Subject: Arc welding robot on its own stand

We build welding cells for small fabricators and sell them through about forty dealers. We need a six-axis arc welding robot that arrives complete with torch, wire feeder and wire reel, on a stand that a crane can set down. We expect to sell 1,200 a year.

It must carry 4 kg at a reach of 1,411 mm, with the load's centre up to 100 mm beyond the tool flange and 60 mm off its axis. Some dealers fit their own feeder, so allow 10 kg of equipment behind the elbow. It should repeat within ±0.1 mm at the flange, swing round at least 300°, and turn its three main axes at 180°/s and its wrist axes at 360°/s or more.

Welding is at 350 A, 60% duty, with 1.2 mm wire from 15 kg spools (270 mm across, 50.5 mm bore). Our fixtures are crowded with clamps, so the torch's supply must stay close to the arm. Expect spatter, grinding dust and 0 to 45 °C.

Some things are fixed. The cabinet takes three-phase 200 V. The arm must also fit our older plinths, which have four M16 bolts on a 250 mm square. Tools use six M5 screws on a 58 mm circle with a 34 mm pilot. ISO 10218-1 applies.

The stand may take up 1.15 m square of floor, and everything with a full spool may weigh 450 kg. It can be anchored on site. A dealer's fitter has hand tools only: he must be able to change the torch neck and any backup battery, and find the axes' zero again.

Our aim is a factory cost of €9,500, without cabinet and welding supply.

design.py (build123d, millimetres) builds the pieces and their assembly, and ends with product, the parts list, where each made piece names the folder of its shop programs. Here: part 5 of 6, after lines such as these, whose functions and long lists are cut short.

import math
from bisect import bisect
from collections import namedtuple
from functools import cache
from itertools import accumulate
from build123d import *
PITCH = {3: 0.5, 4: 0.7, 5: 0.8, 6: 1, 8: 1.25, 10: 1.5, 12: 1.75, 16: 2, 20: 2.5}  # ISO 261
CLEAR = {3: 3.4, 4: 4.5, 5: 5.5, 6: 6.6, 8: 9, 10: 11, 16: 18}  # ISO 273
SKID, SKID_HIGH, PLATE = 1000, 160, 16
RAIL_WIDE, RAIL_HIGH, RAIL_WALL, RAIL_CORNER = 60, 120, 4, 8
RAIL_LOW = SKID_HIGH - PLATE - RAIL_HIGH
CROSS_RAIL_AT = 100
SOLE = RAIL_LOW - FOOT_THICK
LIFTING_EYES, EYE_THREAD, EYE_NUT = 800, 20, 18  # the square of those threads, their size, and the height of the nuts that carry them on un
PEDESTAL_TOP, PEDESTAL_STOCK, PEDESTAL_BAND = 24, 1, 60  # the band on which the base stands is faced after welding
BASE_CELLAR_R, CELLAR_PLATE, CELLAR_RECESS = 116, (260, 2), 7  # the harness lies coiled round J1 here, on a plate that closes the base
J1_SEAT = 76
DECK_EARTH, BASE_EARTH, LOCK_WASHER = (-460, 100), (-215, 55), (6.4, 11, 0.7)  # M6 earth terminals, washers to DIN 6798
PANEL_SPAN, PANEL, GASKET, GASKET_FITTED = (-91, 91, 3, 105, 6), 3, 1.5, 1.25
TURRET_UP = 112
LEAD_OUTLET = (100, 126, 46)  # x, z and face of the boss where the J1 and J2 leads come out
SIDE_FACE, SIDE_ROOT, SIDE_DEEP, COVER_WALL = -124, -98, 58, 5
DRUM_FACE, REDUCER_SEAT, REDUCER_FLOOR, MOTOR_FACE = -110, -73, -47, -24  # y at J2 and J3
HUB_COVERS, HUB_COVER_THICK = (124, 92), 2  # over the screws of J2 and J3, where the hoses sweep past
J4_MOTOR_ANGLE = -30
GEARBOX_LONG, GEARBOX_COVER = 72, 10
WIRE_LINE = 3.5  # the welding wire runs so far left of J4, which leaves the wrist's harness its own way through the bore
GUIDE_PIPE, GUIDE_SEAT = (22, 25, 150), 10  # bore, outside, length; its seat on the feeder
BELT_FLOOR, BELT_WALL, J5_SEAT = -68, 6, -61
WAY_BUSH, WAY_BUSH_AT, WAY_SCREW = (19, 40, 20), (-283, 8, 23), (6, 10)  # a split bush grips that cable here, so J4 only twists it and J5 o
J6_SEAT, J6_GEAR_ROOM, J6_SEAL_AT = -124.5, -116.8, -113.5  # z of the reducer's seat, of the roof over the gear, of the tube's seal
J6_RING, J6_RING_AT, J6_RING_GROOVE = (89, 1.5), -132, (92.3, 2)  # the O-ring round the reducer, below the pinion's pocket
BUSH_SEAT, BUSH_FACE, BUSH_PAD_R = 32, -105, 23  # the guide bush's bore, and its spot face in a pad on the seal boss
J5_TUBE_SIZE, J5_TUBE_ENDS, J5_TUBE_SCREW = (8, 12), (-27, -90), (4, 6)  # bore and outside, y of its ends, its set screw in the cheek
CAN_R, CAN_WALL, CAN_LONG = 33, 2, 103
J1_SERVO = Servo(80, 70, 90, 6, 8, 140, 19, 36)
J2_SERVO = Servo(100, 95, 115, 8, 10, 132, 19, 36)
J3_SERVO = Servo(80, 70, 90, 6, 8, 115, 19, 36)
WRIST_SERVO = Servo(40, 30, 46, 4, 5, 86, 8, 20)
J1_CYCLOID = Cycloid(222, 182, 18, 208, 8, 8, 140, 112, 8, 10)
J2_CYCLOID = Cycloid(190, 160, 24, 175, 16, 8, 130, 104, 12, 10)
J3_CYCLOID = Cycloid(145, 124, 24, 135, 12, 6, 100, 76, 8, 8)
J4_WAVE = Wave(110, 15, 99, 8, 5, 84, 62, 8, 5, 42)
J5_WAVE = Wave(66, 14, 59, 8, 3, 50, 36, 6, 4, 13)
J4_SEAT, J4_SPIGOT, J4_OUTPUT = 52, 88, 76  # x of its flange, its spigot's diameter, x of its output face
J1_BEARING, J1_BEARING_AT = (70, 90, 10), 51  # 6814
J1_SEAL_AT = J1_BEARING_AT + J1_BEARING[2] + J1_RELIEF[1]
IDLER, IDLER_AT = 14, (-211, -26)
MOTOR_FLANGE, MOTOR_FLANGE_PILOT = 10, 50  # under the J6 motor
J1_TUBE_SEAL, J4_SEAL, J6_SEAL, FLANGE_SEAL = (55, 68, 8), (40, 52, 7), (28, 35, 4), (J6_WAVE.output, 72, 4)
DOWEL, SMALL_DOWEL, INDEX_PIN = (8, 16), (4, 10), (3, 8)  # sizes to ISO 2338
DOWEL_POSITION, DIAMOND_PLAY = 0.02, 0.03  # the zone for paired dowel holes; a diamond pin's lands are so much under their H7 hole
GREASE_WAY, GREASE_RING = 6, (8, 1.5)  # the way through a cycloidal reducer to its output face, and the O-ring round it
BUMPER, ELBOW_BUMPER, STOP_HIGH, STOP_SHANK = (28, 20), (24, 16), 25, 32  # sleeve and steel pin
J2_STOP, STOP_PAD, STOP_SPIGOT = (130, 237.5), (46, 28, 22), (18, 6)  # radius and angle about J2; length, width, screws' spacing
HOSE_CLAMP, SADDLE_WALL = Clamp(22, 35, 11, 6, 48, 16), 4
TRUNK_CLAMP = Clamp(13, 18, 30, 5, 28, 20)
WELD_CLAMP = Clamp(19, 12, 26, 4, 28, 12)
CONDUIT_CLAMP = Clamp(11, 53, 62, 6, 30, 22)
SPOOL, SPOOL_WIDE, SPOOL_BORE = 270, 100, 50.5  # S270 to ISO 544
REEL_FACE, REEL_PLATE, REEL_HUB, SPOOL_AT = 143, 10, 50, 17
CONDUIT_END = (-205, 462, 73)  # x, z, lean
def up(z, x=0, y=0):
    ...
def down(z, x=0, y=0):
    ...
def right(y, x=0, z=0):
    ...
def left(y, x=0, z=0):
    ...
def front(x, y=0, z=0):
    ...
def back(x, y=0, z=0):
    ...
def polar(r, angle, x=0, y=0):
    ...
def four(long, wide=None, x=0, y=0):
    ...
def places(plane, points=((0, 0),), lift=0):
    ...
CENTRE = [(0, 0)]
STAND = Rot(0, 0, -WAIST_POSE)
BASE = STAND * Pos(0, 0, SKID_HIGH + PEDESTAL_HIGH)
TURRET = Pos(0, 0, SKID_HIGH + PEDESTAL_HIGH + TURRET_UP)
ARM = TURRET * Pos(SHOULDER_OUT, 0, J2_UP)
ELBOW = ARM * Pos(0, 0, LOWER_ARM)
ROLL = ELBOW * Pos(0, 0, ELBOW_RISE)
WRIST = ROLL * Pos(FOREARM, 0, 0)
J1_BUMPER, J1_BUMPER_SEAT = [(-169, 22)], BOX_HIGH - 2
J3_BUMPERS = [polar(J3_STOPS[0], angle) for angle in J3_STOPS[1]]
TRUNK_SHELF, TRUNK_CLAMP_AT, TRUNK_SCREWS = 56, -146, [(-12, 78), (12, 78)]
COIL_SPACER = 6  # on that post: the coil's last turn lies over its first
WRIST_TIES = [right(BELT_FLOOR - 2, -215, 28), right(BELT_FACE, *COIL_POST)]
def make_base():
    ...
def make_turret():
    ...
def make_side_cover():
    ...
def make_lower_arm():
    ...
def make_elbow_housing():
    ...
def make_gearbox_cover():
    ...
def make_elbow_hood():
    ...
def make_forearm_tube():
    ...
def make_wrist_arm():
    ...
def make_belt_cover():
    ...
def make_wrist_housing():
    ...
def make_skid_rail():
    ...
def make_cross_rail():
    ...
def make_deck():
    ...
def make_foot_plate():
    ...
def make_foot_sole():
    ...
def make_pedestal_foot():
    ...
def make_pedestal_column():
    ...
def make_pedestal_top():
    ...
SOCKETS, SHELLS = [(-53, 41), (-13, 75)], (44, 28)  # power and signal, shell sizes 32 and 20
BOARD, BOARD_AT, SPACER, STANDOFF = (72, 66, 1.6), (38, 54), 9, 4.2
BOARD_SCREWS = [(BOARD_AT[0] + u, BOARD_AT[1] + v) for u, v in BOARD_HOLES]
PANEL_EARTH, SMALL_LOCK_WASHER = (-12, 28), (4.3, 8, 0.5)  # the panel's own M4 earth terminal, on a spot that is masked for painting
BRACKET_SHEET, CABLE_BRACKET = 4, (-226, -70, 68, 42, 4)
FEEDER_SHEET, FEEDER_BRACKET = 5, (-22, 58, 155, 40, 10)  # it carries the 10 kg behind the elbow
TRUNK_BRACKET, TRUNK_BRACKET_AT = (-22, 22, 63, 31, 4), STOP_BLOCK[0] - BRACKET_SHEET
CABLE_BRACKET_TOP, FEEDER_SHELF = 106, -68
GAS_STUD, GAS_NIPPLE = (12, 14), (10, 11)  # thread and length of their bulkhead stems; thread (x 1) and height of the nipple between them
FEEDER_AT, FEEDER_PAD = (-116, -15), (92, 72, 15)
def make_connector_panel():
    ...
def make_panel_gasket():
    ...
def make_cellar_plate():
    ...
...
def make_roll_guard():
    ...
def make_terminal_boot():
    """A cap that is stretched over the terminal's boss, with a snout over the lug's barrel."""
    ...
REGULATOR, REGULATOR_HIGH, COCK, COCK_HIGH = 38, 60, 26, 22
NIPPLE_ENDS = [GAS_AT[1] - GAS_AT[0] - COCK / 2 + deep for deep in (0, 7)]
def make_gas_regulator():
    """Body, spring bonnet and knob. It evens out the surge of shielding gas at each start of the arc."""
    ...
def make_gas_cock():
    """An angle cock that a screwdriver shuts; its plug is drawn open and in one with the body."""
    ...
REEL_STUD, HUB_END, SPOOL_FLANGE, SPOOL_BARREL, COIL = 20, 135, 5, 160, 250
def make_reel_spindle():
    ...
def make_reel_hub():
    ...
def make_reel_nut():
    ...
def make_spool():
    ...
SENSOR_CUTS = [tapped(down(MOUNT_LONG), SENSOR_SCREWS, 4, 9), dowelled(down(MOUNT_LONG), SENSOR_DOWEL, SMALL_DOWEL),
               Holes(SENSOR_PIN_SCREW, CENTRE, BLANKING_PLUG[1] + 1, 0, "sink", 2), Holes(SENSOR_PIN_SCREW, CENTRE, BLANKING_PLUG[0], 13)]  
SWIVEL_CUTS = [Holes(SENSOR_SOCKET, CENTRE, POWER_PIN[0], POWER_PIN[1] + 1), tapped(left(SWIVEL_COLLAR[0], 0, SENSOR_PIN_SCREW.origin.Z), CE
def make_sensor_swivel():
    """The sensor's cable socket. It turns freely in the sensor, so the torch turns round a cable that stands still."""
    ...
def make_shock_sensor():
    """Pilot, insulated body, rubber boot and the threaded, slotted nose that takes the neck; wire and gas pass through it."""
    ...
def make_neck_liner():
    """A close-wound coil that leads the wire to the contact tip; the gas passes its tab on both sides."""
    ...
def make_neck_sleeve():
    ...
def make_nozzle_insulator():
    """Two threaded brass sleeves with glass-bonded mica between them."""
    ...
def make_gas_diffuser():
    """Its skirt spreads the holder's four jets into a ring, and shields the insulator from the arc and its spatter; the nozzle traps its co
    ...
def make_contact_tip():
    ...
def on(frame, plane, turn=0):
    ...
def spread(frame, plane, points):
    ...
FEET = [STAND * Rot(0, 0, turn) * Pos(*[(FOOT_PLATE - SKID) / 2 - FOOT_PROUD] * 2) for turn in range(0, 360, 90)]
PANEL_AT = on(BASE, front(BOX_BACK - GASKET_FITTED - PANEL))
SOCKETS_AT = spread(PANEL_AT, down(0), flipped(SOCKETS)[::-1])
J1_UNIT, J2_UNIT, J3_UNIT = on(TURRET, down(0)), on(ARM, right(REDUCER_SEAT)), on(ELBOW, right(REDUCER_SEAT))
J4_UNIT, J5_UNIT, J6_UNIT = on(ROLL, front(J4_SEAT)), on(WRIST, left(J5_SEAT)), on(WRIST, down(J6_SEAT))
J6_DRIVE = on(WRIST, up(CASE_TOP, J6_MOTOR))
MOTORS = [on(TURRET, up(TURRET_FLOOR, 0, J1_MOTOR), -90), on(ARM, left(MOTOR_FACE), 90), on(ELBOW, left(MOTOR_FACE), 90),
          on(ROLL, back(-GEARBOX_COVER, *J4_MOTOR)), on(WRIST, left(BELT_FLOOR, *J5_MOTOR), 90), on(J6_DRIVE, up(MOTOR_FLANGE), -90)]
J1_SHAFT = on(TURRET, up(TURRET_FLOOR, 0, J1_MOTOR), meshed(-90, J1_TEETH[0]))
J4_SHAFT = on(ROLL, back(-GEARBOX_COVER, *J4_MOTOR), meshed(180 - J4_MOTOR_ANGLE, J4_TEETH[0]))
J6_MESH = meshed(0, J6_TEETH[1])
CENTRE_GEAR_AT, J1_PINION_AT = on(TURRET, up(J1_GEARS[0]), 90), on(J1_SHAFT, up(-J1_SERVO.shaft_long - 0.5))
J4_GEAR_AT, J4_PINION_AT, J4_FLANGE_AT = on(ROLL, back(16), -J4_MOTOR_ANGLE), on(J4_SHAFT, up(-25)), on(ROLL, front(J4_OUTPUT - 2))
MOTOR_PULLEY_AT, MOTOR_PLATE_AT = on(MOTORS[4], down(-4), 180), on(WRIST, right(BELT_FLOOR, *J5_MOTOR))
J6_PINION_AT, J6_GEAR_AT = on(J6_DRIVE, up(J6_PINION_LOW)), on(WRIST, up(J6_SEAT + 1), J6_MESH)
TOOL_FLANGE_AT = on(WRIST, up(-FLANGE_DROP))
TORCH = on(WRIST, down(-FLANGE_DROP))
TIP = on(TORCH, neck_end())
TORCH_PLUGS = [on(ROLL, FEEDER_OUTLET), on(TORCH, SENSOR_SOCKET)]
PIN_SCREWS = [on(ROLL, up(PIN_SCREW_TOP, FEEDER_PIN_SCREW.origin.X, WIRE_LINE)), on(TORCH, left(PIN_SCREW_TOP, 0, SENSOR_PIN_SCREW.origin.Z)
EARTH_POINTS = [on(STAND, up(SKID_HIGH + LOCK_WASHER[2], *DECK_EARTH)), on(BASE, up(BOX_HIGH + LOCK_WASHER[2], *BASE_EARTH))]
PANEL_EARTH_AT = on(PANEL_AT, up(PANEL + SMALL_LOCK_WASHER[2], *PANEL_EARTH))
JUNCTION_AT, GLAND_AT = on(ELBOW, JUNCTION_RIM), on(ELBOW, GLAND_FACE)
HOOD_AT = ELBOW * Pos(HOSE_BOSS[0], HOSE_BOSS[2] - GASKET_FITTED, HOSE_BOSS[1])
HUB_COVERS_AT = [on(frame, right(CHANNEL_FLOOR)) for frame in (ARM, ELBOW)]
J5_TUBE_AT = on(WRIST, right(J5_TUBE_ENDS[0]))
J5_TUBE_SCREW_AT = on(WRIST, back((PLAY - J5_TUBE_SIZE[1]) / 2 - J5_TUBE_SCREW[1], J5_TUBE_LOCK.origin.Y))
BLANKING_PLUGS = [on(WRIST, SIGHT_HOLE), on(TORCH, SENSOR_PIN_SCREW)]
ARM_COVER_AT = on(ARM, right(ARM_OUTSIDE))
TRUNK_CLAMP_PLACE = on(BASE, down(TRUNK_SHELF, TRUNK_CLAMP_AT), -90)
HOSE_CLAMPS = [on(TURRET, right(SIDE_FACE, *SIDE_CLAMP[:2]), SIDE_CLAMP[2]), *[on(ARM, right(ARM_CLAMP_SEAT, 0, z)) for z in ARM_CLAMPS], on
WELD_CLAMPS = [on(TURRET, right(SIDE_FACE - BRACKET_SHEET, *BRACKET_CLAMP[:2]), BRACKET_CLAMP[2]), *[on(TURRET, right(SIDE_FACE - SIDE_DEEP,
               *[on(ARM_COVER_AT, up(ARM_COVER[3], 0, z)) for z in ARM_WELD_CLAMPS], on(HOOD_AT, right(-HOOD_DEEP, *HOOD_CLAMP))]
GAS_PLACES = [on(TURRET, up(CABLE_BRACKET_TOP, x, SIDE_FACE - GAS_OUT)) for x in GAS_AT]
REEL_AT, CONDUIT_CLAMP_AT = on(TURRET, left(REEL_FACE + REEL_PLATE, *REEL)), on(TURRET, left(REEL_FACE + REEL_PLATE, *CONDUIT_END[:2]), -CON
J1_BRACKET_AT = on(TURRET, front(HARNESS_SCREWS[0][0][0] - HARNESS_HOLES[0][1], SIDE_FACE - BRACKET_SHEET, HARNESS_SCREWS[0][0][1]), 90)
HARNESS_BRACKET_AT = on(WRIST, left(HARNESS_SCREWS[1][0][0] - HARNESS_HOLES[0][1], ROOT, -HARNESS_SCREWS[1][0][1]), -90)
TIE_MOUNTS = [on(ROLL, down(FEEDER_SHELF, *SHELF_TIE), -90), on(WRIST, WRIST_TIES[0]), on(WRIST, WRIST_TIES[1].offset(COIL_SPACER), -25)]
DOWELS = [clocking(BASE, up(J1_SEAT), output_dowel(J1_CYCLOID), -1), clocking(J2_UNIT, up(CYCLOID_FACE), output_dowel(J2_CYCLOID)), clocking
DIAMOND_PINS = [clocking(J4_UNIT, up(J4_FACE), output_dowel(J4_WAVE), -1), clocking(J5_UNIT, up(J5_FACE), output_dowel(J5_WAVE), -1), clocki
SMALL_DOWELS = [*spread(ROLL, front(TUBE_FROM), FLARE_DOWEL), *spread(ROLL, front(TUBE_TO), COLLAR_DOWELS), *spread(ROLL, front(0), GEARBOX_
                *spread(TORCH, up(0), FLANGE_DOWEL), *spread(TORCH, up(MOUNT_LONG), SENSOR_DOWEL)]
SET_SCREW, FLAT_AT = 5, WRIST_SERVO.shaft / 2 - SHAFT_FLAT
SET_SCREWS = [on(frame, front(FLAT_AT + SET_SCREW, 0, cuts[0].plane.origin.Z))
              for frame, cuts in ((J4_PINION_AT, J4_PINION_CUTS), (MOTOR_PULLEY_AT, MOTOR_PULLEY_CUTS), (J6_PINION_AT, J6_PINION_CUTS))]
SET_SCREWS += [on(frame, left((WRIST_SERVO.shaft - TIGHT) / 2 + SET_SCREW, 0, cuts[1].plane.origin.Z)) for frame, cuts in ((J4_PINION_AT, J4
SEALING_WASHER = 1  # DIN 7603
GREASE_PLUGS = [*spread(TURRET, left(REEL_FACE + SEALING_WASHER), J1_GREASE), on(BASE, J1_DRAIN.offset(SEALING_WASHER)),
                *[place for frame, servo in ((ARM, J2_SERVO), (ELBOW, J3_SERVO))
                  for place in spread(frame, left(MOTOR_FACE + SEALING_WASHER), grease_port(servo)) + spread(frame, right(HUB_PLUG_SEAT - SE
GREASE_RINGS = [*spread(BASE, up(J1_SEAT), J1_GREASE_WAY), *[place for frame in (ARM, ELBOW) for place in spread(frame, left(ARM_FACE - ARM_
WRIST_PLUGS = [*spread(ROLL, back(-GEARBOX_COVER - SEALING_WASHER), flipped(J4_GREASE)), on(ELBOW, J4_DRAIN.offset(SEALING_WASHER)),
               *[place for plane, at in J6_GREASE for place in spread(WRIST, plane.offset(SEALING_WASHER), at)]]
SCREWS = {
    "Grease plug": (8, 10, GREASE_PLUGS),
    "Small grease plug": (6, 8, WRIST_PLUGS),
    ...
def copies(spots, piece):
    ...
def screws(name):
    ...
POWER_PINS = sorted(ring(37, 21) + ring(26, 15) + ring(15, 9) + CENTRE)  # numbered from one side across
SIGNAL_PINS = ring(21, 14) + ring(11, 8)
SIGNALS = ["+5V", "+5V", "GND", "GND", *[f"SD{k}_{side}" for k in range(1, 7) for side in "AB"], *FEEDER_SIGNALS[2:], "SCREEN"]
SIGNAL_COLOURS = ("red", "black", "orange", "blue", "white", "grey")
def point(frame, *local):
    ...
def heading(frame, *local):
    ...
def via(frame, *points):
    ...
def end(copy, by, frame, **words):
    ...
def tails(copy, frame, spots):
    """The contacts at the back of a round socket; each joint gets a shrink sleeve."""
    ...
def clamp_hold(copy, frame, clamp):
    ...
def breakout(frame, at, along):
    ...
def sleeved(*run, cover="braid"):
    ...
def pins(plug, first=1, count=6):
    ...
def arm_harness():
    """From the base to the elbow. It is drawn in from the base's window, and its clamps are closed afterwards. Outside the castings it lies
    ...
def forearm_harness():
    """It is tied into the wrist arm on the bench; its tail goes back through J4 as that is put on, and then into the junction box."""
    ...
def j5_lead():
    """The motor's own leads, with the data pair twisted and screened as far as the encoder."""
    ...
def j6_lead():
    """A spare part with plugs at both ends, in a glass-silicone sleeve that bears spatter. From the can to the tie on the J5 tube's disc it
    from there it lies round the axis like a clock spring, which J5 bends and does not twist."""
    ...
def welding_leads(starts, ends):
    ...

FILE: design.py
def harnesses():
    gas = {"kind": "soft PTFE hose 6x4 black", "d": 6}  # the gas hoses lie against hot welding leads
    return [
        arm_harness(), forearm_harness(), j5_lead(), j6_lead(),
        # It stays on when the panel is drawn out. The sockets' shells are bonded by their screws, in bare threads.
        {"name": "Panel earth", "after": "Panel earth screw-1", "wires": [["PE", "socket.25", "stud.1", "AWG16 flex green-yellow"]],
         "ends": {"socket": {**tails("Power socket-1", SOCKETS_AT[0], POWER_PINS), "at": point(SOCKETS_AT[0], *POWER_PINS[24], -12)},
                  "stud": {"on": "Panel earth screw-1", "by": "ring M4", "at": point(PANEL_EARTH_AT), "out": [0, 0, 1], "row": heading(PANEL_AT)}},
         "runs": [["socket", 70, *via(PANEL_AT, (-42, 52, 26), (-22, 54, 18), (-13, 48, 7)), "stud"]]},
        {"name": "Signal socket", "after": "Board screw-1", "ends": {"socket": tails("Signal socket-1", SOCKETS_AT[1], SIGNAL_PINS), "board": {"board": "Encoder board-1", "ref": "J8"}},
         "runs": [sleeved("socket", 75, *via(BASE, (-209, 12, 86)), "board", cover="twisted")],
         "wires": [[net, f"socket.{pin}", f"board.{pin}", f"AWG26 PTFE {SIGNAL_COLOURS[(pin - 1) // 2 if pin < 5 else 3 + pin % 2]}", 0.25 if pin < 5 else 0.02] for pin, net in enumerate(SIGNALS, 1)]},
        # Three fine-stranded leads share the welding current, and one 50 mm2 lug. The gas hose leaves their sleeve for the regulator and its cock.
        {"name": "Welding supply", "after": "Lug screw-1",
         "ends": {"supply": {"by": "open", "body": "turret", "at": point(WELD_CLAMPS[0], 0, -40, WELD_CLAMP.centre), "out": heading(WELD_CLAMPS[0], 0, 1, 0)},
                  **{name: end(f"Gas {name}-1", "fitting", on(place, down(-GAS_STUD[1]))) for name, place in zip(("regulator", "cock"), GAS_PLACES)},
                  "gas": end("Wire feeder-1", "fitting", on(ROLL, FEEDER_GAS)),
                  "stud": {"on": "Wire feeder-1", "by": "ring M8", "at": point(on(ROLL, FEEDER_STUD)), "out": [0, -1, 0], "row": [0, 0, 1], "mm2": 50}},
         "holds": {**{f"c{k}": clamp_hold(f"Cable clamp-{k}", frame, WELD_CLAMP) for k, frame in enumerate(WELD_CLAMPS, 1)}, "fork": breakout(ELBOW, (-55, -140, 243), (-0.7, 0.7, -0.1)),
                   "gas in": breakout(TURRET, (-176, -141, 64), (1, -0.1, -0.35)), "gas out": breakout(TURRET, (-52, -186, 46), (1, -0.45, 0.25))},
         "runs": [*[sleeved(*run, cover="sleeve") for run in (
             ("supply", 40, "c1"), ("c1", 32, "gas in"), ("gas in", 137, "gas out"), ("gas out", 43, "c2"), ("c2", 52, "c3"),
             ("c3", 452, *via(TURRET, (60, -214, 215), (135, -226, 345)), "c4"), ("c4", 145, "c5"),
             ("c5", 380, *via(ELBOW, (-8, -228, -70), (18, -214, 60)), "c6"), ("c6", 168, *via(ELBOW, (10, -184, 225)), "fork"))],
                  ["gas in", 74, "regulator"], ["cock", 75, "gas out"], ["fork", 135, "stud"], ["fork", 135, "gas"]],
         "wires": welding_leads(pins("supply", count=3), ["stud.1"] * 3), "cables": [{**gas, "from": "supply", "to": "regulator"}, {**gas, "from": "cock", "to": "gas"}]},
        # A hose package: three such leads, the sensor's pair and the gas hose, in which the wire's liner lies, slide on each other in a spatter-proof sleeve.
        {"name": "Torch cable", "after": "Torch plug-2",
         "ends": {name: end(copy, "mould", on(frame, up(PLUG_GRIP[1])), drawn=plug)
                  for name, copy, frame, plug in zip(("feeder", "torch"), ("Wire feeder-1", "Shock sensor-1"), TORCH_PLUGS, named("Torch plug", 2))},
         "holds": {"bush": {"by": "Torch cable bush-1", **breakout(WRIST, WAY_BUSH_AT, (1, 0, 0))}},
         "runs": [sleeved("feeder", 433, *via(ROLL, (90, WIRE_LINE, 0), (260, 6, 12)), "bush", cover="sleeve"),
                  sleeved("bush", 475, *via(WRIST, (-190, 18, 54), (-122, 30, 82), (-56, 32, 64), (-14, 24, 8), (-1, 6, -70), (0, 0, -130)), "torch", cover="sleeve")],
         "wires": [*welding_leads(pins("feeder", count=3), pins("torch", count=3)),
                   *[[f"SHOCK_{side}", f"feeder.{pin}", f"torch.{pin}", f"AWG24 flex PTFE {colour}", 0.02] for side, pin, colour in (("A", 4, "blue"), ("B", 5, "white"))]],
         "cables": [{"kind": "soft PTFE hose 6x4.5 black", "d": 6, "from": "feeder", "to": "torch"}]},  # the gas flows round a liner of 1.6 x 3.2
        *[{"name": f"{name} earth", "wires": [["PE", "cabinet.1", "stud.1", "6 mm2 green-yellow"]], "runs": [sleeved("stud", long, *via(STAND, *way), "cabinet", cover="sleeve")],
           "ends": {"cabinet": {"by": "open", "at": point(STAND, -640, way[-1][1], 12), "out": heading(STAND, 1, 0, 0.4)},
                    "stud": {"on": f"Earth screw-{k + 1}", "by": "ring M6", "at": point(EARTH_POINTS[k]), "out": heading(STAND, -1, 0, 0), "row": [0, 0, 1]}}}
          for k, (name, long, *way) in enumerate((("Skid", 246, (-520, 92, 150), (-570, 70, 70)), ("Base", 634, (-330, 55, 425), (-440, 45, 310), (-545, 30, 130))))],
        *[{"name": f"{name} cable", "ends": {"plug": end(f"{name} socket-1", "mould", on(frame, up(70)), drawn=f"{name} plug-1"),
                                             "cabinet": {"by": "open", "at": point(STAND, -640, y, 12), "out": heading(STAND, 1, 0, 0.4)}},
           "runs": [["plug", 540, *via(STAND, (-440, y / 2, 310), (-545, y, 130)), "cabinet"]], "cables": [{"kind": kind, "d": d, "from": "plug", "to": "cabinet"}]}
          for name, frame, y, kind, d in (("Power", SOCKETS_AT[0], -70, "ready-made motor trunk cable", 19), ("Signal", SOCKETS_AT[1], -10, "ready-made encoder trunk cable", 14))]]

def wire_conduit():
    """The welding wire, and the Bowden conduit with its bend guards in which it runs from the reel to the feeder."""
    guard, inlet = ["elbow", point(ROLL, -370, 0, -62), [-0.88, 0, -0.47]], ["turret", point(CONDUIT_CLAMP_AT, 0, 20, CONDUIT_CLAMP.centre), heading(CONDUIT_CLAMP_AT, 0, 1, 0)]
    loop = [["elbow", point(ROLL, -462, 0, -100), [-1, 0, 0]], ["elbow", point(ROLL, -505, 15, 70), [0, 0, 1]], ["elbow", point(ROLL, -685, 50, 298), [-1, 0, 0]],
            ["elbow", point(ROLL, -1008, 100, -35), [0, 0, -1]], ["turret", point(TURRET, -660, 170, 630), [0.92, 0.14, -0.37]]]
    tail = ["turret", point(CONDUIT_CLAMP_AT, 0, -150, CONDUIT_CLAMP.centre), inlet[2]]
    return [{"d": CONDUIT_CLAMP.bore, "finish": "black rubber", "through": [["elbow", point(on(ROLL, FEEDER_INLET)), [-1, 0, 0]], guard]},
            {"d": CONDUIT_CLAMP.bore, "finish": "#7aa2dc plastic", "through": [guard, *loop, tail, inlet]},
            {"d": CONDUIT_CLAMP.bore + 3, "finish": "black rubber", "through": [tail, inlet]},
            {"d": 1.2, "finish": "steel", "through": [inlet, ["turret", point(REEL_AT, *polar(COIL / 2 + 0.6, -CONDUIT_END[2]), SPOOL_AT + SPOOL_WIDE / 2), heading(REEL_AT, *polar(1, 90 - CONDUIT_END[2]), 0)]]}]


WELD_CYCLE = [((-34, 24, -2, 28, 15, 145), 1.2), ((-34, 28, -8, 30, 25, 140), 0.5), ((-24, 19, -21, 34, 32, 146), 0.8), ((-12, 13, -28, 37, 38, 154), 0.8),
              ((2, 11, -31, 39, 45, 165), 0.8), ((15, 14, -27, 39, 51, 177), 0.8), ((15, 7, -17, 30, 37, 205), 0.5), ((0, 0, 0, 0, 0, 0), 1.2)]
SHOW = [{"move": {f"J{k}": angle for k, angle in enumerate(angles, 1)}, "seconds": seconds, "steady": seconds == 0.8} for angles, seconds in WELD_CYCLE]


# ================================================================ the product
def named(name, count=None):
    return [f"{name}-{k + 1}" for k in range(count or len(SCREWS[name][2]))]


def members(*names):
    """The copies meant by these names: all screws of a kind, a numbered copy, or a piece's only copy."""
    return [copy for name in names for copy in (named(name) if name in SCREWS else [name] if "-" in name or name[0] == "@" else [name + "-1"])]


def put(way, travel, *names):
    return {"put": members(*names), "from": list(way), "travel": travel}


def along_axes(names, spots, travel):
    """Each copy comes in along its own axis; those that share a direction go in one step."""
    ways = {}
    for name, place in zip(names, spots):
        ways.setdefault(tuple(heading(place)), []).append(name)
    return [put(way, travel, *same) for way, same in ways.items()]


def drive(*names):
    return [step for name in names for step in along_axes(named(name), SCREWS[name][2], SCREWS[name][1] + 2)]


def drive_beside_tube(name):
    """These screws are laid in from above or below the forearm, and then driven along it."""
    _, long, spots = SCREWS[name]
    return [{"put": [copy for copy, place in zip(named(name), spots) if way * (place.position.Z - ROLL.position.Z) > 0],
             "path": [[(long + 2) * v for v in heading(spots[0])], [0, 0, 80 * way]]} for way in (1, -1)]


def plugged(*numbers):
    return [f"{name}-{k}" for name in ("Sealing washer", "Grease plug") for k in numbers]


def plug(way, numbers, washer="Sealing washer", screw="Grease plug"):
    return [put(way, 12, *[f"{name}-{k}" for k in numbers]) for name in (washer, screw)]


def group(name, *steps):
    return {"group": name, "steps": [{"put": members(*steps[0])}, *steps[1:]]}


def made(material, finish, *names, **words):
    return {name: {"folder": name.lower().replace(" ", "_"), "material": material, "finish": finish, **words} for name in names}


def bought(what, finish, grams, material="steel", **words):
    return {"bought": what, "finish": finish, "material": material, "grams": grams, **words}


def close_holes(face, holes, *registers):
    """Dowel holes that are bored on the mill's scales, so that those of two pieces meet."""
    return {"datums": [point(face.location, holes[0][0], holes[0][1] + 4, 0), *registers],
            "features": [{"at": point(face.location, *at, -2), "size": "H7", "position": DOWEL_POSITION} for at in holes]}


def thread(male, d, z0, z1, pitch=None):
    return {"male": male, "d": d, "pitch": pitch or PITCH[d], "from": [0, 0, z0], "to": [0, 0, z1]}


def studs(plane, points, d):
    """The threaded ends by which the feeder's parts are screwed to its case."""
    return [{"male": True, "d": d, "pitch": PITCH[d], "from": point(plane.location, *at, 0), "to": point(plane.location, *at, -STUD_LONG)} for at in points]


def threads(cuts):
    return [{"male": False, "d": cut.d, "pitch": PITCH[cut.d], "from": point(place), "to": point(place, 0, 0, -cut.depth)}
            for cut in cuts if cut.kind == "tap" for place in places(cut.plane, cut.at)]


def hinge(name, carrier, body, place, axis, *limits):
    return {"name": name, "type": "hinge", "on": carrier, "moves": body, "at": point(place), "axis": list(axis), **({"range": list(limits)} if limits else {})}


UP, DOWN, LEFT, RIGHT, FRONT, BACK = (0, 0, 1), (0, 0, -1), (0, 1, 0), (0, -1, 0), (1, 0, 0), (-1, 0, 0)
WHITE, YELLOW, BLUE, BLACK = "#e4e6d6 paint", "#eab52a paint", "#3d566b paint", "#17181b paint"
MOTOR_WATTS, MOTOR_TORQUES, MOTOR_GRAMS = (750, 1000, 500, 100, 100, 100), (2.4, 3.8, 1.6, 0.32, 0.32, 0.32), (3900, 5800, 3100, 620, 620, 620)
J1_RATIO, J2_RATIO, J3_RATIO, WAVE_RATIO, J6_RATIO = 32.54, 153, 121, 50, 30
REDUCERS = ["hollow cycloidal reducer, size 50C, 32.54:1, 490 N m, with angular contact bearings", "cycloidal reducer, size 40E, 153:1, 412 N m, with angular contact bearings",
            "cycloidal reducer, size 20E, 121:1, 167 N m, with angular contact bearings", "large-bore strain wave reducer, size 25, 50:1, 22 N m, with crossed roller bearing of 85 pitch circle for 258 N m of tilt",
            "flat hollow strain wave reducer, size 17, 50:1, 16 N m, with crossed roller bearing", "flat large-bore strain wave reducer, size 20, 30:1, 15 N m, 50 N m momentary, with crossed roller bearing"]
FEEDER = "four-roll wire feeder with 24 V 70 W motor, encoder with RS-422 line driver, gas valve and a brass power block in an insulating case"
SENSOR = "torch shock sensor 350 A with break contact, slotted neck seat, and a cable socket that swivels without end on sliding contacts and a gas seal"

if __name__ == "__main__":
    assembly = Compound(children=[
        # skid and pedestal
        on(STAND, up(SKID_HIGH - PLATE)) * make_deck(),  # Deck-1
        *copies(spread(STAND, down(SKID_HIGH - PLATE), four(LIFTING_EYES)), make_locknut(EYE_THREAD, EYE_NUT)),  # Lifting nut
        *copies([STAND * Rot(0, 0, turn) * Pos(0, (RAIL_WIDE - SKID) / 2, RAIL_LOW + RAIL_HIGH / 2) for turn in range(0, 360, 90)], make_skid_rail()),  # Skid rail
        *copies([STAND * Pos(0, y, RAIL_LOW + RAIL_HIGH / 2) for y in (-CROSS_RAIL_AT, CROSS_RAIL_AT)], make_cross_rail()),  # Cross rail
        *copies([on(foot, up(SOLE)) for foot in FEET], make_foot_plate()),  # Foot plate
        *copies(FEET, make_foot_sole()),  # Foot sole
        on(STAND, up(SKID_HIGH)) * make_pedestal_foot(),  # Pedestal foot-1
        on(STAND, up(SKID_HIGH + PLATE)) * make_pedestal_column(),  # Pedestal column-1
        on(BASE, up(-PEDESTAL_TOP)) * make_pedestal_top(),  # Pedestal top-1
        *copies([on(place, up(-3)) for name in ("Pedestal bolt", "Base bolt") for place in SCREWS[name][2]], make_ring(17, 30, 3)),  # Washer
        # base
        BASE * make_base(),  # Base-1
        on(BASE, down(CELLAR_RECESS)) * make_cellar_plate(),  # Cellar plate-1
        on(PANEL_AT, up(PANEL)) * make_panel_gasket(),  # Panel gasket-1
        PANEL_AT * make_connector_panel(),  # Connector panel-1
        SOCKETS_AT[0] * make_socket(SHELLS[0]),  # Power socket-1
        SOCKETS_AT[1] * make_socket(SHELLS[1]),  # Signal socket-1
        SOCKETS_AT[0] * make_plug(SHELLS[0]),  # Power plug-1
        SOCKETS_AT[1] * make_plug(SHELLS[1]),  # Signal plug-1
        *copies(spread(PANEL_AT, up(0), BOARD_SCREWS), make_ring(3, STANDOFF, PANEL + SPACER)),  # Standoff
        on(PANEL_AT, up(PANEL + SPACER, *BOARD_AT)) * make_encoder_board(),  # Encoder board-1
        TRUNK_CLAMP_PLACE * make_clamp(TRUNK_CLAMP),  # Trunk clamp-1
        on(BASE, up(TRUNK_SHELF, TRUNK_BRACKET_AT), 90) * make_trunk_bracket(),  # Trunk bracket-1
        on(BASE, up(J1_BUMPER_SEAT, *J1_BUMPER[0])) * make_bumper(*BUMPER),  # Bumper-1
        # J1 and turret
        on(BASE, up(J1_SEAT - 4)) * make_j1_cable_tube(),  # J1 cable tube-1
        on(BASE, up(J1_SEAT - 0.375 * J1_TUBE_RING[1])) * make_o_ring(*J1_TUBE_RING),  # J1 tube O ring-1
        on(BASE, down(TURRET_UP)) * make_j1_carrier(),  # J1 reducer carrier-1
        J1_UNIT * make_cycloid_case(J1_CYCLOID, J1_REAR, J1_FRONT),  # J1 reducer case-1
        on(TURRET, up(0), 90) * make_j1_input(),  # J1 reducer input-1
        on(J1_UNIT, down(J1_FRONT)) * make_lip_seal(J1_CYCLOID.output, J1_CYCLOID.output + 2 * MAIN_SEAL, MAIN_SEAL),  # J1 lip seal-1
        on(J1_UNIT, up(-8)) * make_o_ring(J1_CYCLOID.spigot - 2 * O_RING_GROOVE, O_RING),  # J1 O ring-1
        CENTRE_GEAR_AT * make_centre_gear(),  # Centre gear-1
        on(TURRET, up(J1_BEARING_AT)) * make_inner_ring(*J1_BEARING),  # Centre bearing inner ring-1
        on(TURRET, up(J1_BEARING_AT)) * make_outer_ring(*J1_BEARING),  # Centre bearing outer ring-1
        on(TURRET, down(J1_SEAL_AT + J1_TUBE_SEAL[2])) * make_lip_seal(*J1_TUBE_SEAL),  # Tube lip seal-1
        TURRET * make_turret(),  # Turret-1
        MOTORS[0] * make_servo(J1_SERVO),  # J1 motor-1
        J1_SHAFT * make_rotor(J1_SERVO),  # J1 rotor-1
        J1_PINION_AT * make_j1_pinion(),  # J1 pinion-1
        on(J1_PINION_AT, down(0)) * make_end_washer(),  # End washer-1
        TURRET * make_side_cover(),  # Side cover-1
        on(TURRET, right(SIDE_FACE, 0, CABLE_BRACKET_TOP)) * make_cable_bracket(),  # Cable bracket-1
        GAS_PLACES[0] * make_gas_regulator(),  # Gas regulator-1
        GAS_PLACES[1] * make_gas_cock(),  # Gas cock-1
        *copies([on(place, down(-BRACKET_SHEET)) for place in GAS_PLACES], make_locknut(GAS_STUD[0])),  # Gas locknut
        on(TURRET, left(LEAD_OUTLET[2], *LEAD_OUTLET[:2])) * make_grommet(),  # Grommet-1
        # wire reel
        on(TURRET, right(REEL_FACE + REEL_PLATE)) * make_reel_bracket(),  # Reel bracket-1
        REEL_AT * make_reel_spindle(),  # Reel spindle-1
        on(REEL_AT, down(-REEL_PLATE)) * make_locknut(16),  # Reel locknut-1
        REEL_AT * make_reel_hub(),  # Reel hub-1
        on(REEL_AT, up(SPOOL_AT)) * make_spool(),  # Spool-1
        on(REEL_AT, up(SPOOL_AT + SPOOL_FLANGE)) * make_ring(SPOOL_BARREL, COIL, SPOOL_WIDE - 2 * SPOOL_FLANGE),  # Welding wire-1
        on(REEL_AT, up(SPOOL_AT + SPOOL_WIDE)) * make_reel_nut(),  # Reel nut-1
        CONDUIT_CLAMP_AT * make_clamp(CONDUIT_CLAMP),  # Conduit clamp-1
        # J2 and lower arm
        J2_UNIT * make_cycloid_case(J2_CYCLOID, CYCLOID_REAR, CYCLOID_FRONT),  # J2 reducer case-1
        J2_UNIT * make_cycloid_carrier(J2_CYCLOID),  # J2 reducer carrier-1
        MOTORS[1] * make_input_gear(),  # J2 reducer input-1
        on(J2_UNIT, down(CYCLOID_FRONT)) * make_lip_seal(J2_CYCLOID.output, J2_CYCLOID.output + 2 * MAIN_SEAL, MAIN_SEAL),  # J2 lip seal-1
        on(J2_UNIT, up(-8)) * make_o_ring(J2_CYCLOID.spigot - 2 * O_RING_GROOVE, O_RING),  # J2 O ring-1
        MOTORS[1] * make_servo(J2_SERVO),  # J2 motor-1
        MOTORS[1] * make_rotor(J2_SERVO),  # J2 rotor-1
        on(ARM, right(DRUM_FACE, *polar(*J2_STOP)), J2_STOP[1]) * make_stop_pad(),  # Stop pad-1
        ARM * make_lower_arm(),  # Lower arm-1
        ARM_COVER_AT * make_arm_cover(),  # Arm cover-1
        HUB_COVERS_AT[0] * make_hub_cover(HUB_COVERS[0]),  # J2 hub cover-1
        HUB_COVERS_AT[1] * make_hub_cover(HUB_COVERS[1]),  # J3 hub cover-1
        # J3 and elbow
        J3_UNIT * make_cycloid_case(J3_CYCLOID, CYCLOID_REAR, CYCLOID_FRONT),  # J3 reducer case-1
        J3_UNIT * make_cycloid_carrier(J3_CYCLOID),  # J3 reducer carrier-1
        MOTORS[2] * make_input_gear(),  # J3 reducer input-1
        on(J3_UNIT, down(CYCLOID_FRONT)) * make_lip_seal(J3_CYCLOID.output, J3_CYCLOID.output + 2 * MAIN_SEAL, MAIN_SEAL),  # J3 lip seal-1
        on(J3_UNIT, up(-8)) * make_o_ring(J3_CYCLOID.spigot - 2 * O_RING_GROOVE, O_RING),  # J3 O ring-1
        MOTORS[2] * make_servo(J3_SERVO),  # J3 motor-1
        MOTORS[2] * make_rotor(J3_SERVO),  # J3 rotor-1
        ELBOW * make_elbow_housing(),  # Elbow housing-1
        *copies(spread(ELBOW, right(DRUM_FACE), J3_BUMPERS), make_bumper(*ELBOW_BUMPER)),  # Elbow bumper
        HOOD_AT * make_elbow_hood(),  # Elbow hood-1
        JUNCTION_AT * make_hood_gasket(),  # Hood gasket-1
        JUNCTION_AT * make_plug_plate(),  # Plug plate-1
        *copies([on(clamp, right(-HOSE_CLAMP.long / 2)) for clamp in (HOSE_CLAMPS[3], HOSE_CLAMPS[0] * Rot(0, 0, 180))], make_hose_seal()),  # Hose seal
        GLAND_AT * make_cable_entry(),  # Cable entry-1
        on(ROLL, up(FEEDER_SHELF, -GEARBOX_COVER), -90) * make_feeder_bracket(),  # Feeder bracket-1
        on(ROLL, up(FEEDER_SHELF + FEEDER_SHEET, *FEEDER_AT)) * make_feeder_pad(),  # Feeder pad-1
        ROLL * make_feeder(),  # Wire feeder-1
        on(ROLL, FEEDER_MOTOR) * make_feeder_motor(),  # Feeder motor-1
        ROLL * make_feed_rolls(),  # Feed rolls-1
        ROLL * make_pressure_arm(),  # Pressure arm-1
        on(ROLL, PRESSURE_KNOB) * make_pressure_knob(),  # Pressure knob-1
        ROLL * make_roll_guard(),  # Roll guard-1
        on(ROLL, FEEDER_OUTLET.offset(-GUIDE_SEAT)) * make_guide_pipe(),  # Guide pipe-1
        on(ROLL, FEEDER_STUD) * make_ring(*LUG_WASHER),  # Lug washer-1
        on(ROLL, FEEDER_STUD) * make_terminal_boot(),  # Terminal boot-1
        # J4 and forearm
        ROLL * make_gearbox_cover(),  # Gearbox cover-1
        on(ROLL, front(-J4_SEAL[2])) * make_lip_seal(*J4_SEAL),  # J4 lip seal-1
        MOTORS[3] * make_servo(WRIST_SERVO),  # J4 motor-1
        J4_SHAFT * make_rotor(WRIST_SERVO),  # J4 rotor-1
        J4_PINION_AT * make_j4_pinion(),  # J4 pinion-1
        J4_GEAR_AT * make_j4_gear(),  # J4 gear-1
        J4_UNIT * make_j4_wave_case(),  # J4 reducer case-1
        J4_UNIT * make_j4_wave_output(),  # J4 reducer carrier-1
        J4_UNIT * Rot(0, 0, J4_MOTOR_ANGLE) * make_j4_wave_generator(),  # J4 reducer input-1
        on(ROLL, back(J4_OUTPUT + 3)) * make_j4_cable_tube(),  # J4 cable tube-1
        on(ROLL, back(J4_OUTPUT + 0.375 * J4_TUBE_RING[1])) * make_o_ring(*J4_TUBE_RING),  # J4 tube O ring-1
        J4_FLANGE_AT * make_j4_flange(),  # J4 flange-1
        ROLL * make_forearm_tube(),  # Forearm tube-1
        # J5
        WRIST * make_wrist_arm(),  # Wrist arm-1
        WRIST * make_belt_cover(),  # Belt cover-1
        MOTOR_PLATE_AT * make_motor_plate(),  # Motor plate-1
        MOTORS[4] * make_servo(WRIST_SERVO, built_in=True),  # J5 motor-1
        MOTORS[4] * Rot(0, 0, 180) * make_rotor(WRIST_SERVO),  # J5 rotor-1
        MOTOR_PULLEY_AT * make_motor_pulley(),  # Motor pulley-1
        on(WRIST, left(BELT_FLOOR - 4 - sum(PULLEY_FACE))) * make_j5_pulley(),  # J5 pulley-1
        on(WRIST, right(BELT_FLOOR - 6.3)) * make_belt(),  # Belt-1
        on(WRIST, right(BELT_FLOOR, *IDLER_AT)) * make_idler_stud(),  # Idler stud-1
        on(WRIST, right(BELT_FLOOR - 4.5, *IDLER_AT)) * make_ring(8.1, IDLER, 11),  # Idler roller-1
        J5_UNIT * make_j5_wave_case(),  # J5 reducer case-1
        J5_UNIT * make_j5_wave_output(),  # J5 reducer carrier-1
        J5_UNIT * make_j5_wave_generator(),  # J5 reducer input-1
        J5_TUBE_AT * make_j5_cable_tube(),  # J5 cable tube-1
        on(J5_TUBE_AT, up(J5_TUBE_LONG - COIL_DISC[1])) * make_coil_disc(),  # Coil disc-1
        J5_TUBE_SCREW_AT * make_set_screw(*J5_TUBE_SCREW),  # J5 tube screw-1
        # J6
        WRIST * make_wrist_housing(),  # Wrist housing-1
        J6_UNIT * make_j6_wave_case(),  # J6 reducer case-1
        on(WRIST, up(J6_RING_AT)) * make_o_ring(*J6_RING),  # J6 O ring-1
        J6_UNIT * make_j6_wave_output(),  # J6 reducer carrier-1
        J6_UNIT * Rot(0, 0, -J6_MESH) * make_j6_wave_generator(),  # J6 reducer input-1
        J6_DRIVE * make_j6_motor_flange(),  # J6 motor flange-1
        MOTORS[5] * make_servo(WRIST_SERVO, built_in=True),  # J6 motor-1
        on(J6_DRIVE, up(MOTOR_FLANGE)) * make_rotor(WRIST_SERVO),  # J6 rotor-1
        J6_DRIVE * make_motor_can(),  # Motor can-1
        on(J6_DRIVE, up(CAN_LONG - CAN_LID[1])) * make_can_lid(),  # Can lid-1
        on(J6_DRIVE, CAN_INLET) * make_can_grommet(),  # Can grommet-1
        J6_PINION_AT * make_j6_pinion(),  # J6 pinion-1
        J6_GEAR_AT * make_j6_gear(),  # J6 gear-1
        on(TOOL_FLANGE_AT, up(FLANGE_THICK - GUIDE_COLLAR[1])) * make_cable_guide(),  # Cable guide-1
        on(WRIST, up(BUSH_FACE)) * make_guide_bush(),  # Guide bush-1
        on(TOOL_FLANGE_AT, up(FLANGE_THICK - 0.375 * J6_TUBE_RING[1])) * make_o_ring(*J6_TUBE_RING),  # J6 tube O ring-1
        on(WRIST, down(J6_SEAL_AT + J6_SEAL[2])) * make_lip_seal(*J6_SEAL),  # J6 lip seal-1
        on(J6_UNIT, down(J6_NOSE)) * make_lip_seal(*FLANGE_SEAL),  # Flange lip seal-1
        TOOL_FLANGE_AT * make_tool_flange(),  # Tool flange-1
        # torch
        TORCH * make_torch_mount(),  # Torch mount-1
        TORCH * make_shock_sensor(),  # Shock sensor-1
        TORCH * make_sensor_swivel(),  # Sensor swivel-1
        TORCH * make_torch_neck(),  # Torch neck-1
        TORCH * make_neck_liner(),  # Neck liner-1
        TORCH * make_neck_sleeve(),  # Neck sleeve-1
        TORCH * make_neck_collar(),  # Neck collar-1
        on(TORCH, INDEX_AT.offset((NECK - NECK_PILOT) / 2 - NECK_WALL)) * make_dowel(*INDEX_PIN),  # Index pin-1
        on(TORCH, up(NECK_GROOVE[0] + NECK_GROOVE[1] / 2)) * make_o_ring(*NECK_RING),  # Neck O ring-1
        on(TORCH, up(COLLAR_AT - 10)) * make_nut_cover(),  # Nut cover-1
        on(TORCH, up(COLLAR_AT - 10)) * make_neck_nut(),  # Neck nut-1
        TIP * make_tip_holder(),  # Tip holder-1
        TIP * make_nozzle_insulator(),  # Nozzle insulator-1
        TIP * make_gas_diffuser(),  # Gas diffuser-1
        TIP * make_nozzle(),  # Nozzle-1
        on(TIP, up(HOLDER_LONG)) * make_contact_tip(),  # Contact tip-1
        *copies(TORCH_PLUGS, make_torch_plug()),  # Torch plug
        *copies(PIN_SCREWS, make_set_screw(*PIN_SCREW)),  # Torch plug screw
        on(WRIST, front(*WAY_BUSH_AT)) * make_way_bush(),  # Torch cable bush-1
        WRIST * Pos(*WAY_BUSH_AT) * Pos(0, 0, WAY_BUSH[1] / 2 + WAY_SCREW[1]) * make_set_screw(*WAY_SCREW),  # Bush screw-1
        # clamps, pins, plugs and screws
        *copies(HOSE_CLAMPS, make_clamp(HOSE_CLAMP)),  # Hose clamp

        *copies(WELD_CLAMPS, make_clamp(WELD_CLAMP)),  # Cable clamp
        J1_BRACKET_AT * make_j1_bracket(),  # J1 bracket-1
        HARNESS_BRACKET_AT * make_harness_bracket(),  # Harness bracket-1
        *copies(TIE_MOUNTS, make_tie_mount()),  # Tie mount
        on(WRIST, WRIST_TIES[1]) * make_ring(CLEAR[4], 8, COIL_SPACER),  # Coil spacer-1
        *copies(BLANKING_PLUGS, make_blanking_plug()),  # Blanking plug
        *copies(DOWELS, make_diamond_pin(*DOWEL)),  # Dowel
        *copies(DIAMOND_PINS, make_diamond_pin(*SMALL_DOWEL)),  # Diamond pin
        *copies([on(place, up(-SMALL_DOWEL[1] / 2)) for place in SMALL_DOWELS], make_dowel(*SMALL_DOWEL)),  # Small dowel
        *copies(SET_SCREWS, make_set_screw(3, SET_SCREW)),  # Set screw
        *copies([on(place, down(0)) for place in GREASE_PLUGS], make_ring(8.2, 12, SEALING_WASHER)),  # Sealing washer
        *copies([on(place, down(0)) for place in WRIST_PLUGS], make_ring(6.2, 10, SEALING_WASHER)),  # Small sealing washer
        *copies([on(place, up(-0.375 * GREASE_RING[1])) for place in GREASE_RINGS], make_o_ring(*GREASE_RING)),  # Grease O ring
        *screws("Grease plug"),  # Grease plug
        *screws("Small grease plug"),  # Small grease plug
        *screws("Pedestal bolt"),  # Pedestal bolt
        *screws("Base bolt"),  # Base bolt
        *copies([on(place, down(0)) for place in EARTH_POINTS], make_ring(*LOCK_WASHER)),  # Earth lock washer
        *screws("Earth screw"),  # Earth screw
        on(PANEL_EARTH_AT, down(0)) * make_ring(*SMALL_LOCK_WASHER),  # Panel lock washer-1
        *screws("Panel earth screw"),  # Panel earth screw
        *screws("Panel screw"),  # Panel screw
        *screws("Socket screw"),  # Socket screw
        *screws("Board screw"),  # Board screw
        *screws("Trunk clamp screw"),  # Trunk clamp screw
        *screws("Trunk bracket screw"),  # Trunk bracket screw
        *screws("J1 carrier screw"),  # J1 carrier screw
        *screws("Cellar screw"),  # Cellar screw
        *screws("J1 case screw"),  # J1 case screw
        *screws("Centre gear screw"),  # Centre gear screw
        *screws("Pinion screw"),  # Pinion screw
        *screws("J1 motor screw"),  # J1 motor screw
        *screws("J2 case screw"),  # J2 case screw
        *screws("J2 input screw"),  # J2 input screw
        *screws("J2 motor screw"),  # J2 motor screw
        *screws("J2 hub screw"),  # J2 hub screw
        *screws("Stop pad screw"),  # Stop pad screw
        *screws("Side cover screw"),  # Side cover screw
        *screws("Cable bracket screw"),  # Cable bracket screw
        *screws("Harness bracket screw"),  # Harness bracket screw
        *screws("Reel bracket screw"),  # Reel bracket screw
        *screws("Conduit clamp screw"),  # Conduit clamp screw
        *screws("Turret hose screw"),  # Turret hose screw
        *screws("Bracket clamp screw"),  # Bracket clamp screw
        *screws("Turret clamp screw"),  # Turret clamp screw
        *screws("Arm hose screw"),  # Arm hose screw
        *screws("Arm clamp screw"),  # Arm clamp screw
        *screws("Arm cover screw"),  # Arm cover screw
        *screws("J3 hub screw"),  # J3 hub screw
        *screws("Hub cover screw"),  # Hub cover screw
        *screws("J3 case screw"),  # J3 case screw
        *screws("J3 input screw"),  # J3 input screw
        *screws("J3 motor screw"),  # J3 motor screw
        *screws("Elbow hose screw"),  # Elbow hose screw
        *screws("Cable entry screw"),  # Cable entry screw
        *screws("Hood screw"),  # Hood screw
        *screws("Hood clamp screw"),  # Hood clamp screw
        *screws("J4 case screw"),  # J4 case screw
        *screws("J4 gear screw"),  # J4 gear screw
        *screws("J4 motor screw"),  # J4 motor screw
        *screws("Gearbox cover screw"),  # Gearbox cover screw
        *screws("Elbow tie screw"),  # Elbow tie screw
        *screws("Feeder bracket screw"),  # Feeder bracket screw
        *screws("Feeder pad screw"),  # Feeder pad screw
        *screws("Feeder screw"),  # Feeder screw
        *screws("Guide pipe screw"),  # Guide pipe screw
        *screws("Lug screw"),  # Lug screw
        *screws("J4 flange screw"),  # J4 flange screw
        *screws("Forearm screw"),  # Forearm screw
        *screws("Collar screw"),  # Collar screw
        *screws("Wrist bracket screw"),  # Wrist bracket screw
        *screws("J5 case screw"),  # J5 case screw
        *screws("J5 motor screw"),  # J5 motor screw
        *screws("Motor plate screw"),  # Motor plate screw
        *screws("Wrist tie screw"),  # Wrist tie screw
        *screws("Coil tie screw"),  # Coil tie screw
        *screws("Belt cover screw"),  # Belt cover screw
        *screws("Cheek screw"),  # Cheek screw
        *screws("Motor flange screw"),  # Motor flange screw
        *screws("J6 motor screw"),  # J6 motor screw
        *screws("Can screw"),  # Can screw
        *screws("J6 case screw"),  # J6 case screw
        *screws("Tool flange screw"),  # Tool flange screw
        *screws("J6 gear screw"),  # J6 gear screw
        *screws("Sensor screw"),  # Sensor screw
        *screws("Torch screw"),  # Torch screw
    ])

    AXES = range(1, 7)
    motor = {k: (f"J{k} motor", f"J{k} rotor") for k in AXES}
    reducer = {k: (f"J{k} reducer case", f"J{k} reducer carrier", f"J{k} reducer input") for k in AXES}
    reducer_grams = [(6900, 6900, 800), (4700, 4300, 300), (2400, 2100, 200), (700, 460, 280), (200, 220, 40), (290, 230, 50)]
    reducer_cuts = [([], output_cuts(J1_CYCLOID, J1_FACE, DOWEL), J1_INPUT_CUTS), ([], output_cuts(J2_CYCLOID, CYCLOID_FACE, DOWEL), []), ([], output_cuts(J3_CYCLOID, CYCLOID_FACE, DOWEL), []),
                    ([], output_cuts(J4_WAVE, J4_FACE, SMALL_DOWEL), J4_INPUT_CUTS), ([], output_cuts(J5_WAVE, J5_FACE, SMALL_DOWEL), []), ([], J6_OUTPUT_CUTS, J6_INPUT_CUTS)]
    cycloids = {"J1": J1_CYCLOID, "J2": J2_CYCLOID, "J3": J3_CYCLOID}
    lip_seals = {**{name: (unit.output, unit.output + 2 * MAIN_SEAL, MAIN_SEAL) for name, unit in cycloids.items()}, "Tube": J1_TUBE_SEAL, "J4": J4_SEAL, "J6": J6_SEAL, "Flange": FLANGE_SEAL}
    centre_bearing = ("Centre bearing inner ring", "Centre bearing outer ring")
    o_rings = {"J1 tube": J1_TUBE_RING, "J4 tube": J4_TUBE_RING, "J6 tube": J6_TUBE_RING, "J6": J6_RING, "Grease": GREASE_RING, "Neck": NECK_RING}
    feeder = ("Wire feeder", "Feeder motor", "Feed rolls", "Pressure arm", "Pressure knob", "Roll guard")
    gas_stem_thread = thread(True, GAS_STUD[0], 0, -GAS_STUD[1])
    rear, tip_way = heading(SOCKETS_AT[0]), heading(TIP)

    product = {
        "name": "Six-axis arc welding robot on a skid",
        "yearly": 1200,
        "pieces": {
            **made("mild steel S235", YELLOW, "Deck", "Skid rail", "Cross rail", "Pedestal foot", "Pedestal column", "Pedestal top"),
            **made("mild steel S235", "#34302c paint", "Foot plate"),
            **made("cast iron", BLUE, "Base"),
            **made("ductile iron", WHITE, "Turret"),
            # aged to T6 before they are milled; the gearbox, side and belt covers, the motors' flanges and the seats of the J4 and J6 reducers round their screws are bedded on liquid gasket
            **made("aluminium A356", WHITE, "Side cover", "Lower arm", "Elbow housing", "Elbow hood", "Gearbox cover", "Forearm tube", "Wrist arm", "Belt cover", "Wrist housing"),
            **made("mild steel S235", BLUE, "Connector panel"),
            **made("mild steel S235", WHITE, "Arm cover", "J2 hub cover", "J3 hub cover", "Cable bracket", "Reel bracket"),
            **made("structural steel S355", WHITE, "Feeder bracket"),
            **made("mild steel S235", "zinc steel", "Motor plate", "Harness bracket", "J1 bracket", "Trunk bracket", "Cellar plate", "Plug plate"),
            **made("rubber NBR", "black rubber", "Panel gasket", "Hood gasket", "Foot sole"),
            **made("foam", "black rubber", "Hose seal"),
            **made("FR4", "green", "Encoder board"),
            **made("steel C45", "blackened steel", "J1 cable tube", "J4 cable tube", "Cable guide", "End washer", "J6 motor flange"),
            **made("steel C45", WHITE, "J4 flange"),
            **made("steel C45", "nickel", "Tool flange"),
            **made("case-hardening steel 16MnCr5", "steel", "Centre gear", "J1 pinion", "J4 pinion", "J4 gear", "J6 pinion", "J6 gear"),
            **made("aluminium 6061-T6", "aluminium", "Motor pulley", "J5 pulley", "J5 cable tube", "Coil disc"),
            **made("aluminium 6061-T6", WHITE, "Motor can", "Can lid"),
            **made("acetal (POM)", "black plastic", "Feeder pad", "Guide bush", "Guide pipe"),
            **made("phenolic laminate", "black plastic", "Torch mount", "Nut cover"),
            **made("copper", "copper", "Torch neck", threads=[{**thread(False, NECK_THREAD, 0, 0, 1), "from": list(neck_end().origin), "to": list(neck_end().offset(-12).origin)}]),
            **made("copper", "copper", "Nozzle", threads=[thread(False, NOZZLE_THREAD, NOZZLE_SEAT[1], NOZZLE_SEAT[2] + 2, 1)]),
            **made("brass C360", "brass", "Neck collar"),
            **made("brass C360", "brass", "Neck nut", threads=[thread(False, SENSOR_NOSE, 0, 12.3, FINE_PITCH)]),
            **made("brass C360", "brass", "Tip holder", threads=[thread(True, NECK_THREAD, -RELIEF[1], -10, 1), thread(True, HOLDER_THREAD, NOZZLE_SEAT[0] + RELIEF[1], NOZZLE_SEAT[2], 1)]),
            **{name: bought(f"J{k} AC servo motor 200 V {MOTOR_WATTS[k - 1]} W, {MOTOR_TORQUES[k - 1]} N m, 5000 rpm at most, with 24 V brake, oil seal and absolute encoder",
                            finish, round(share * MOTOR_GRAMS[k - 1]), threads=threads(SHAFT_CUTS if k < 4 and name == motor[k][1] else []))
               for k in AXES for name, finish, share in zip(motor[k], (BLACK, "steel"), (0.75, 0.25))},
            **{name: bought(REDUCERS[k - 1], "steel", grams, threads=threads(cuts)) for k in AXES for name, grams, cuts in zip(reducer[k], reducer_grams[k - 1], reducer_cuts[k - 1])},
            **{f"{name} lip seal": bought("rotary shaft lip seal {} x {} x {} NBR".format(*size), "black rubber", round(size[0] * size[2] / 25), "rubber NBR") for name, size in lip_seals.items()},
            **{f"{name} O ring": {"bought": f"ORING {unit.spigot - 2 * O_RING_GROOVE:g}x{O_RING}"} for name, unit in cycloids.items()},
            **{f"{name} O ring": {"bought": "ORING {}x{}".format(*size)} for name, size in o_rings.items()},
            **{name: bought("deep groove ball bearing 6814, 70 x 90 x 10", "steel", 67) for name in centre_bearing},
            "Belt": bought("toothed belt HTD 597-3M-9", "black rubber", 14, "rubber CR"),
            "Idler stud": bought("stud-type idler roller 14 x 11, M5", "steel", 9, threads=[thread(True, 5, 0, -8)]),
            "Idler roller": bought("stud-type idler roller 14 x 11, M5", "steel", 9),
            "Wire feeder": bought(FEEDER, "#d9dad4 paint", 1950, "brass", threads=threads(FEEDER_CUTS)),
            "Feeder motor": bought(FEEDER, BLACK, 1300, threads=studs(Plane.XY, MOTOR_TIES, 4)),
            "Feed rolls": bought(FEEDER, "steel", 140, threads=studs(right(ROLL_DECK), FEED_ROLLS[2:], FEED_AXLE)),
            "Pressure arm": bought(FEEDER, BLACK, 45, "aluminium", threads=threads(PRESSURE_ARM_CUTS) + studs(right(ROLL_DECK), [ARM_PIVOT], FEED_AXLE)),
            "Pressure knob": bought(FEEDER, "black plastic", 25, "PA6", threads=studs(Plane.XY, CENTRE, KNOB_STUD)),
            "Roll guard": bought(FEEDER, "#dcaeae plastic", 20, "PC", threads=studs(right(ROLL_DECK), GUARD_SCREWS, 4)),
            "Gas regulator": bought("in-line shielding gas regulator, 5 to 25 l/min, bulkhead inlet for 6 mm hose", "brass", 320, "brass",
                                    threads=[gas_stem_thread, {**thread(True, GAS_NIPPLE[0], 0, 0, 1), "from": [NIPPLE_ENDS[0], 0, GAS_NIPPLE[1]], "to": [NIPPLE_ENDS[1], 0, GAS_NIPPLE[1]]}]),
            "Gas cock": bought("miniature angle cock M10 x 1, bulkhead outlet for 6 mm hose", "brass", 120, "brass",
                               threads=[gas_stem_thread, {**thread(False, GAS_NIPPLE[0], 0, 0, 1), "from": [-COCK / 2, 0, GAS_NIPPLE[1]], "to": [8 - COCK / 2, 0, GAS_NIPPLE[1]]}]),
            "Lug washer": bought("conical spring washer DIN 6796 8", "zinc steel", 3),
            "Terminal boot": bought("insulating boot for an M8 terminal with a 50 mm2 lug", "black rubber", 9, "silicone"),
            "Torch plug": bought("the torch cable's plug, 350 A: brass pin with gas seals, insulated grip with two signal contacts", "black plastic", 55, "brass"),
            "Torch plug screw": {"bought": "ISO4026 M{}x{}".format(*PIN_SCREW)},
            "Torch cable bush": bought("hinged split cable bush {} x {} x {}, rubber-lined".format(*WAY_BUSH), "black plastic", 20, "PA6"), "Bush screw": {"bought": "ISO4026 M{}x{}".format(*WAY_SCREW)},
            "Reel spindle": bought("spool hub with friction brake, stud M16", "zinc steel", 430, threads=[thread(True, 16, 0, -REEL_STUD)]),
            "Reel hub": bought("spool hub with friction brake, stud M16", "black plastic", 280, "PA6", threads=[thread(True, REEL_HUB, SPOOL_AT + SPOOL_WIDE - 5, HUB_END, 3)]),
            "Reel nut": bought("hand nut M50 x 3 for the spool hub", "black plastic", 50, "PA6", threads=[thread(False, REEL_HUB, 0, 15, 3)]),
            "Spool": bought("15 kg of 1.2 mm welding wire on spool S270", "#3b3638 plastic", 750, "PS"),
            "Welding wire": bought("15 kg of 1.2 mm welding wire on spool S270", "copper", 15000),
            "Conduit clamp": bought(f"stand-off clamp {CONDUIT_CLAMP.bore}", "black plastic", 55, "PA6"),
            "Shock sensor": bought(SENSOR, BLACK, 430, "brass", threads=[*threads(SENSOR_CUTS), thread(True, SENSOR_NOSE, 80, COLLAR_AT, FINE_PITCH)]),
            "Sensor swivel": bought(SENSOR, "brass", 90, "brass", threads=threads(SWIVEL_CUTS)),
            "Neck liner": bought("coiled neck liner 1.6 x 4 for 1.2 mm wire, with end tab", "steel", 18, "spring steel", flexible=True),
            "Neck sleeve": bought("glass-silicone insulating sleeve 14 x 2, spatter-proof, 250 C", "#cfcfca plastic", 22, "silicone"),
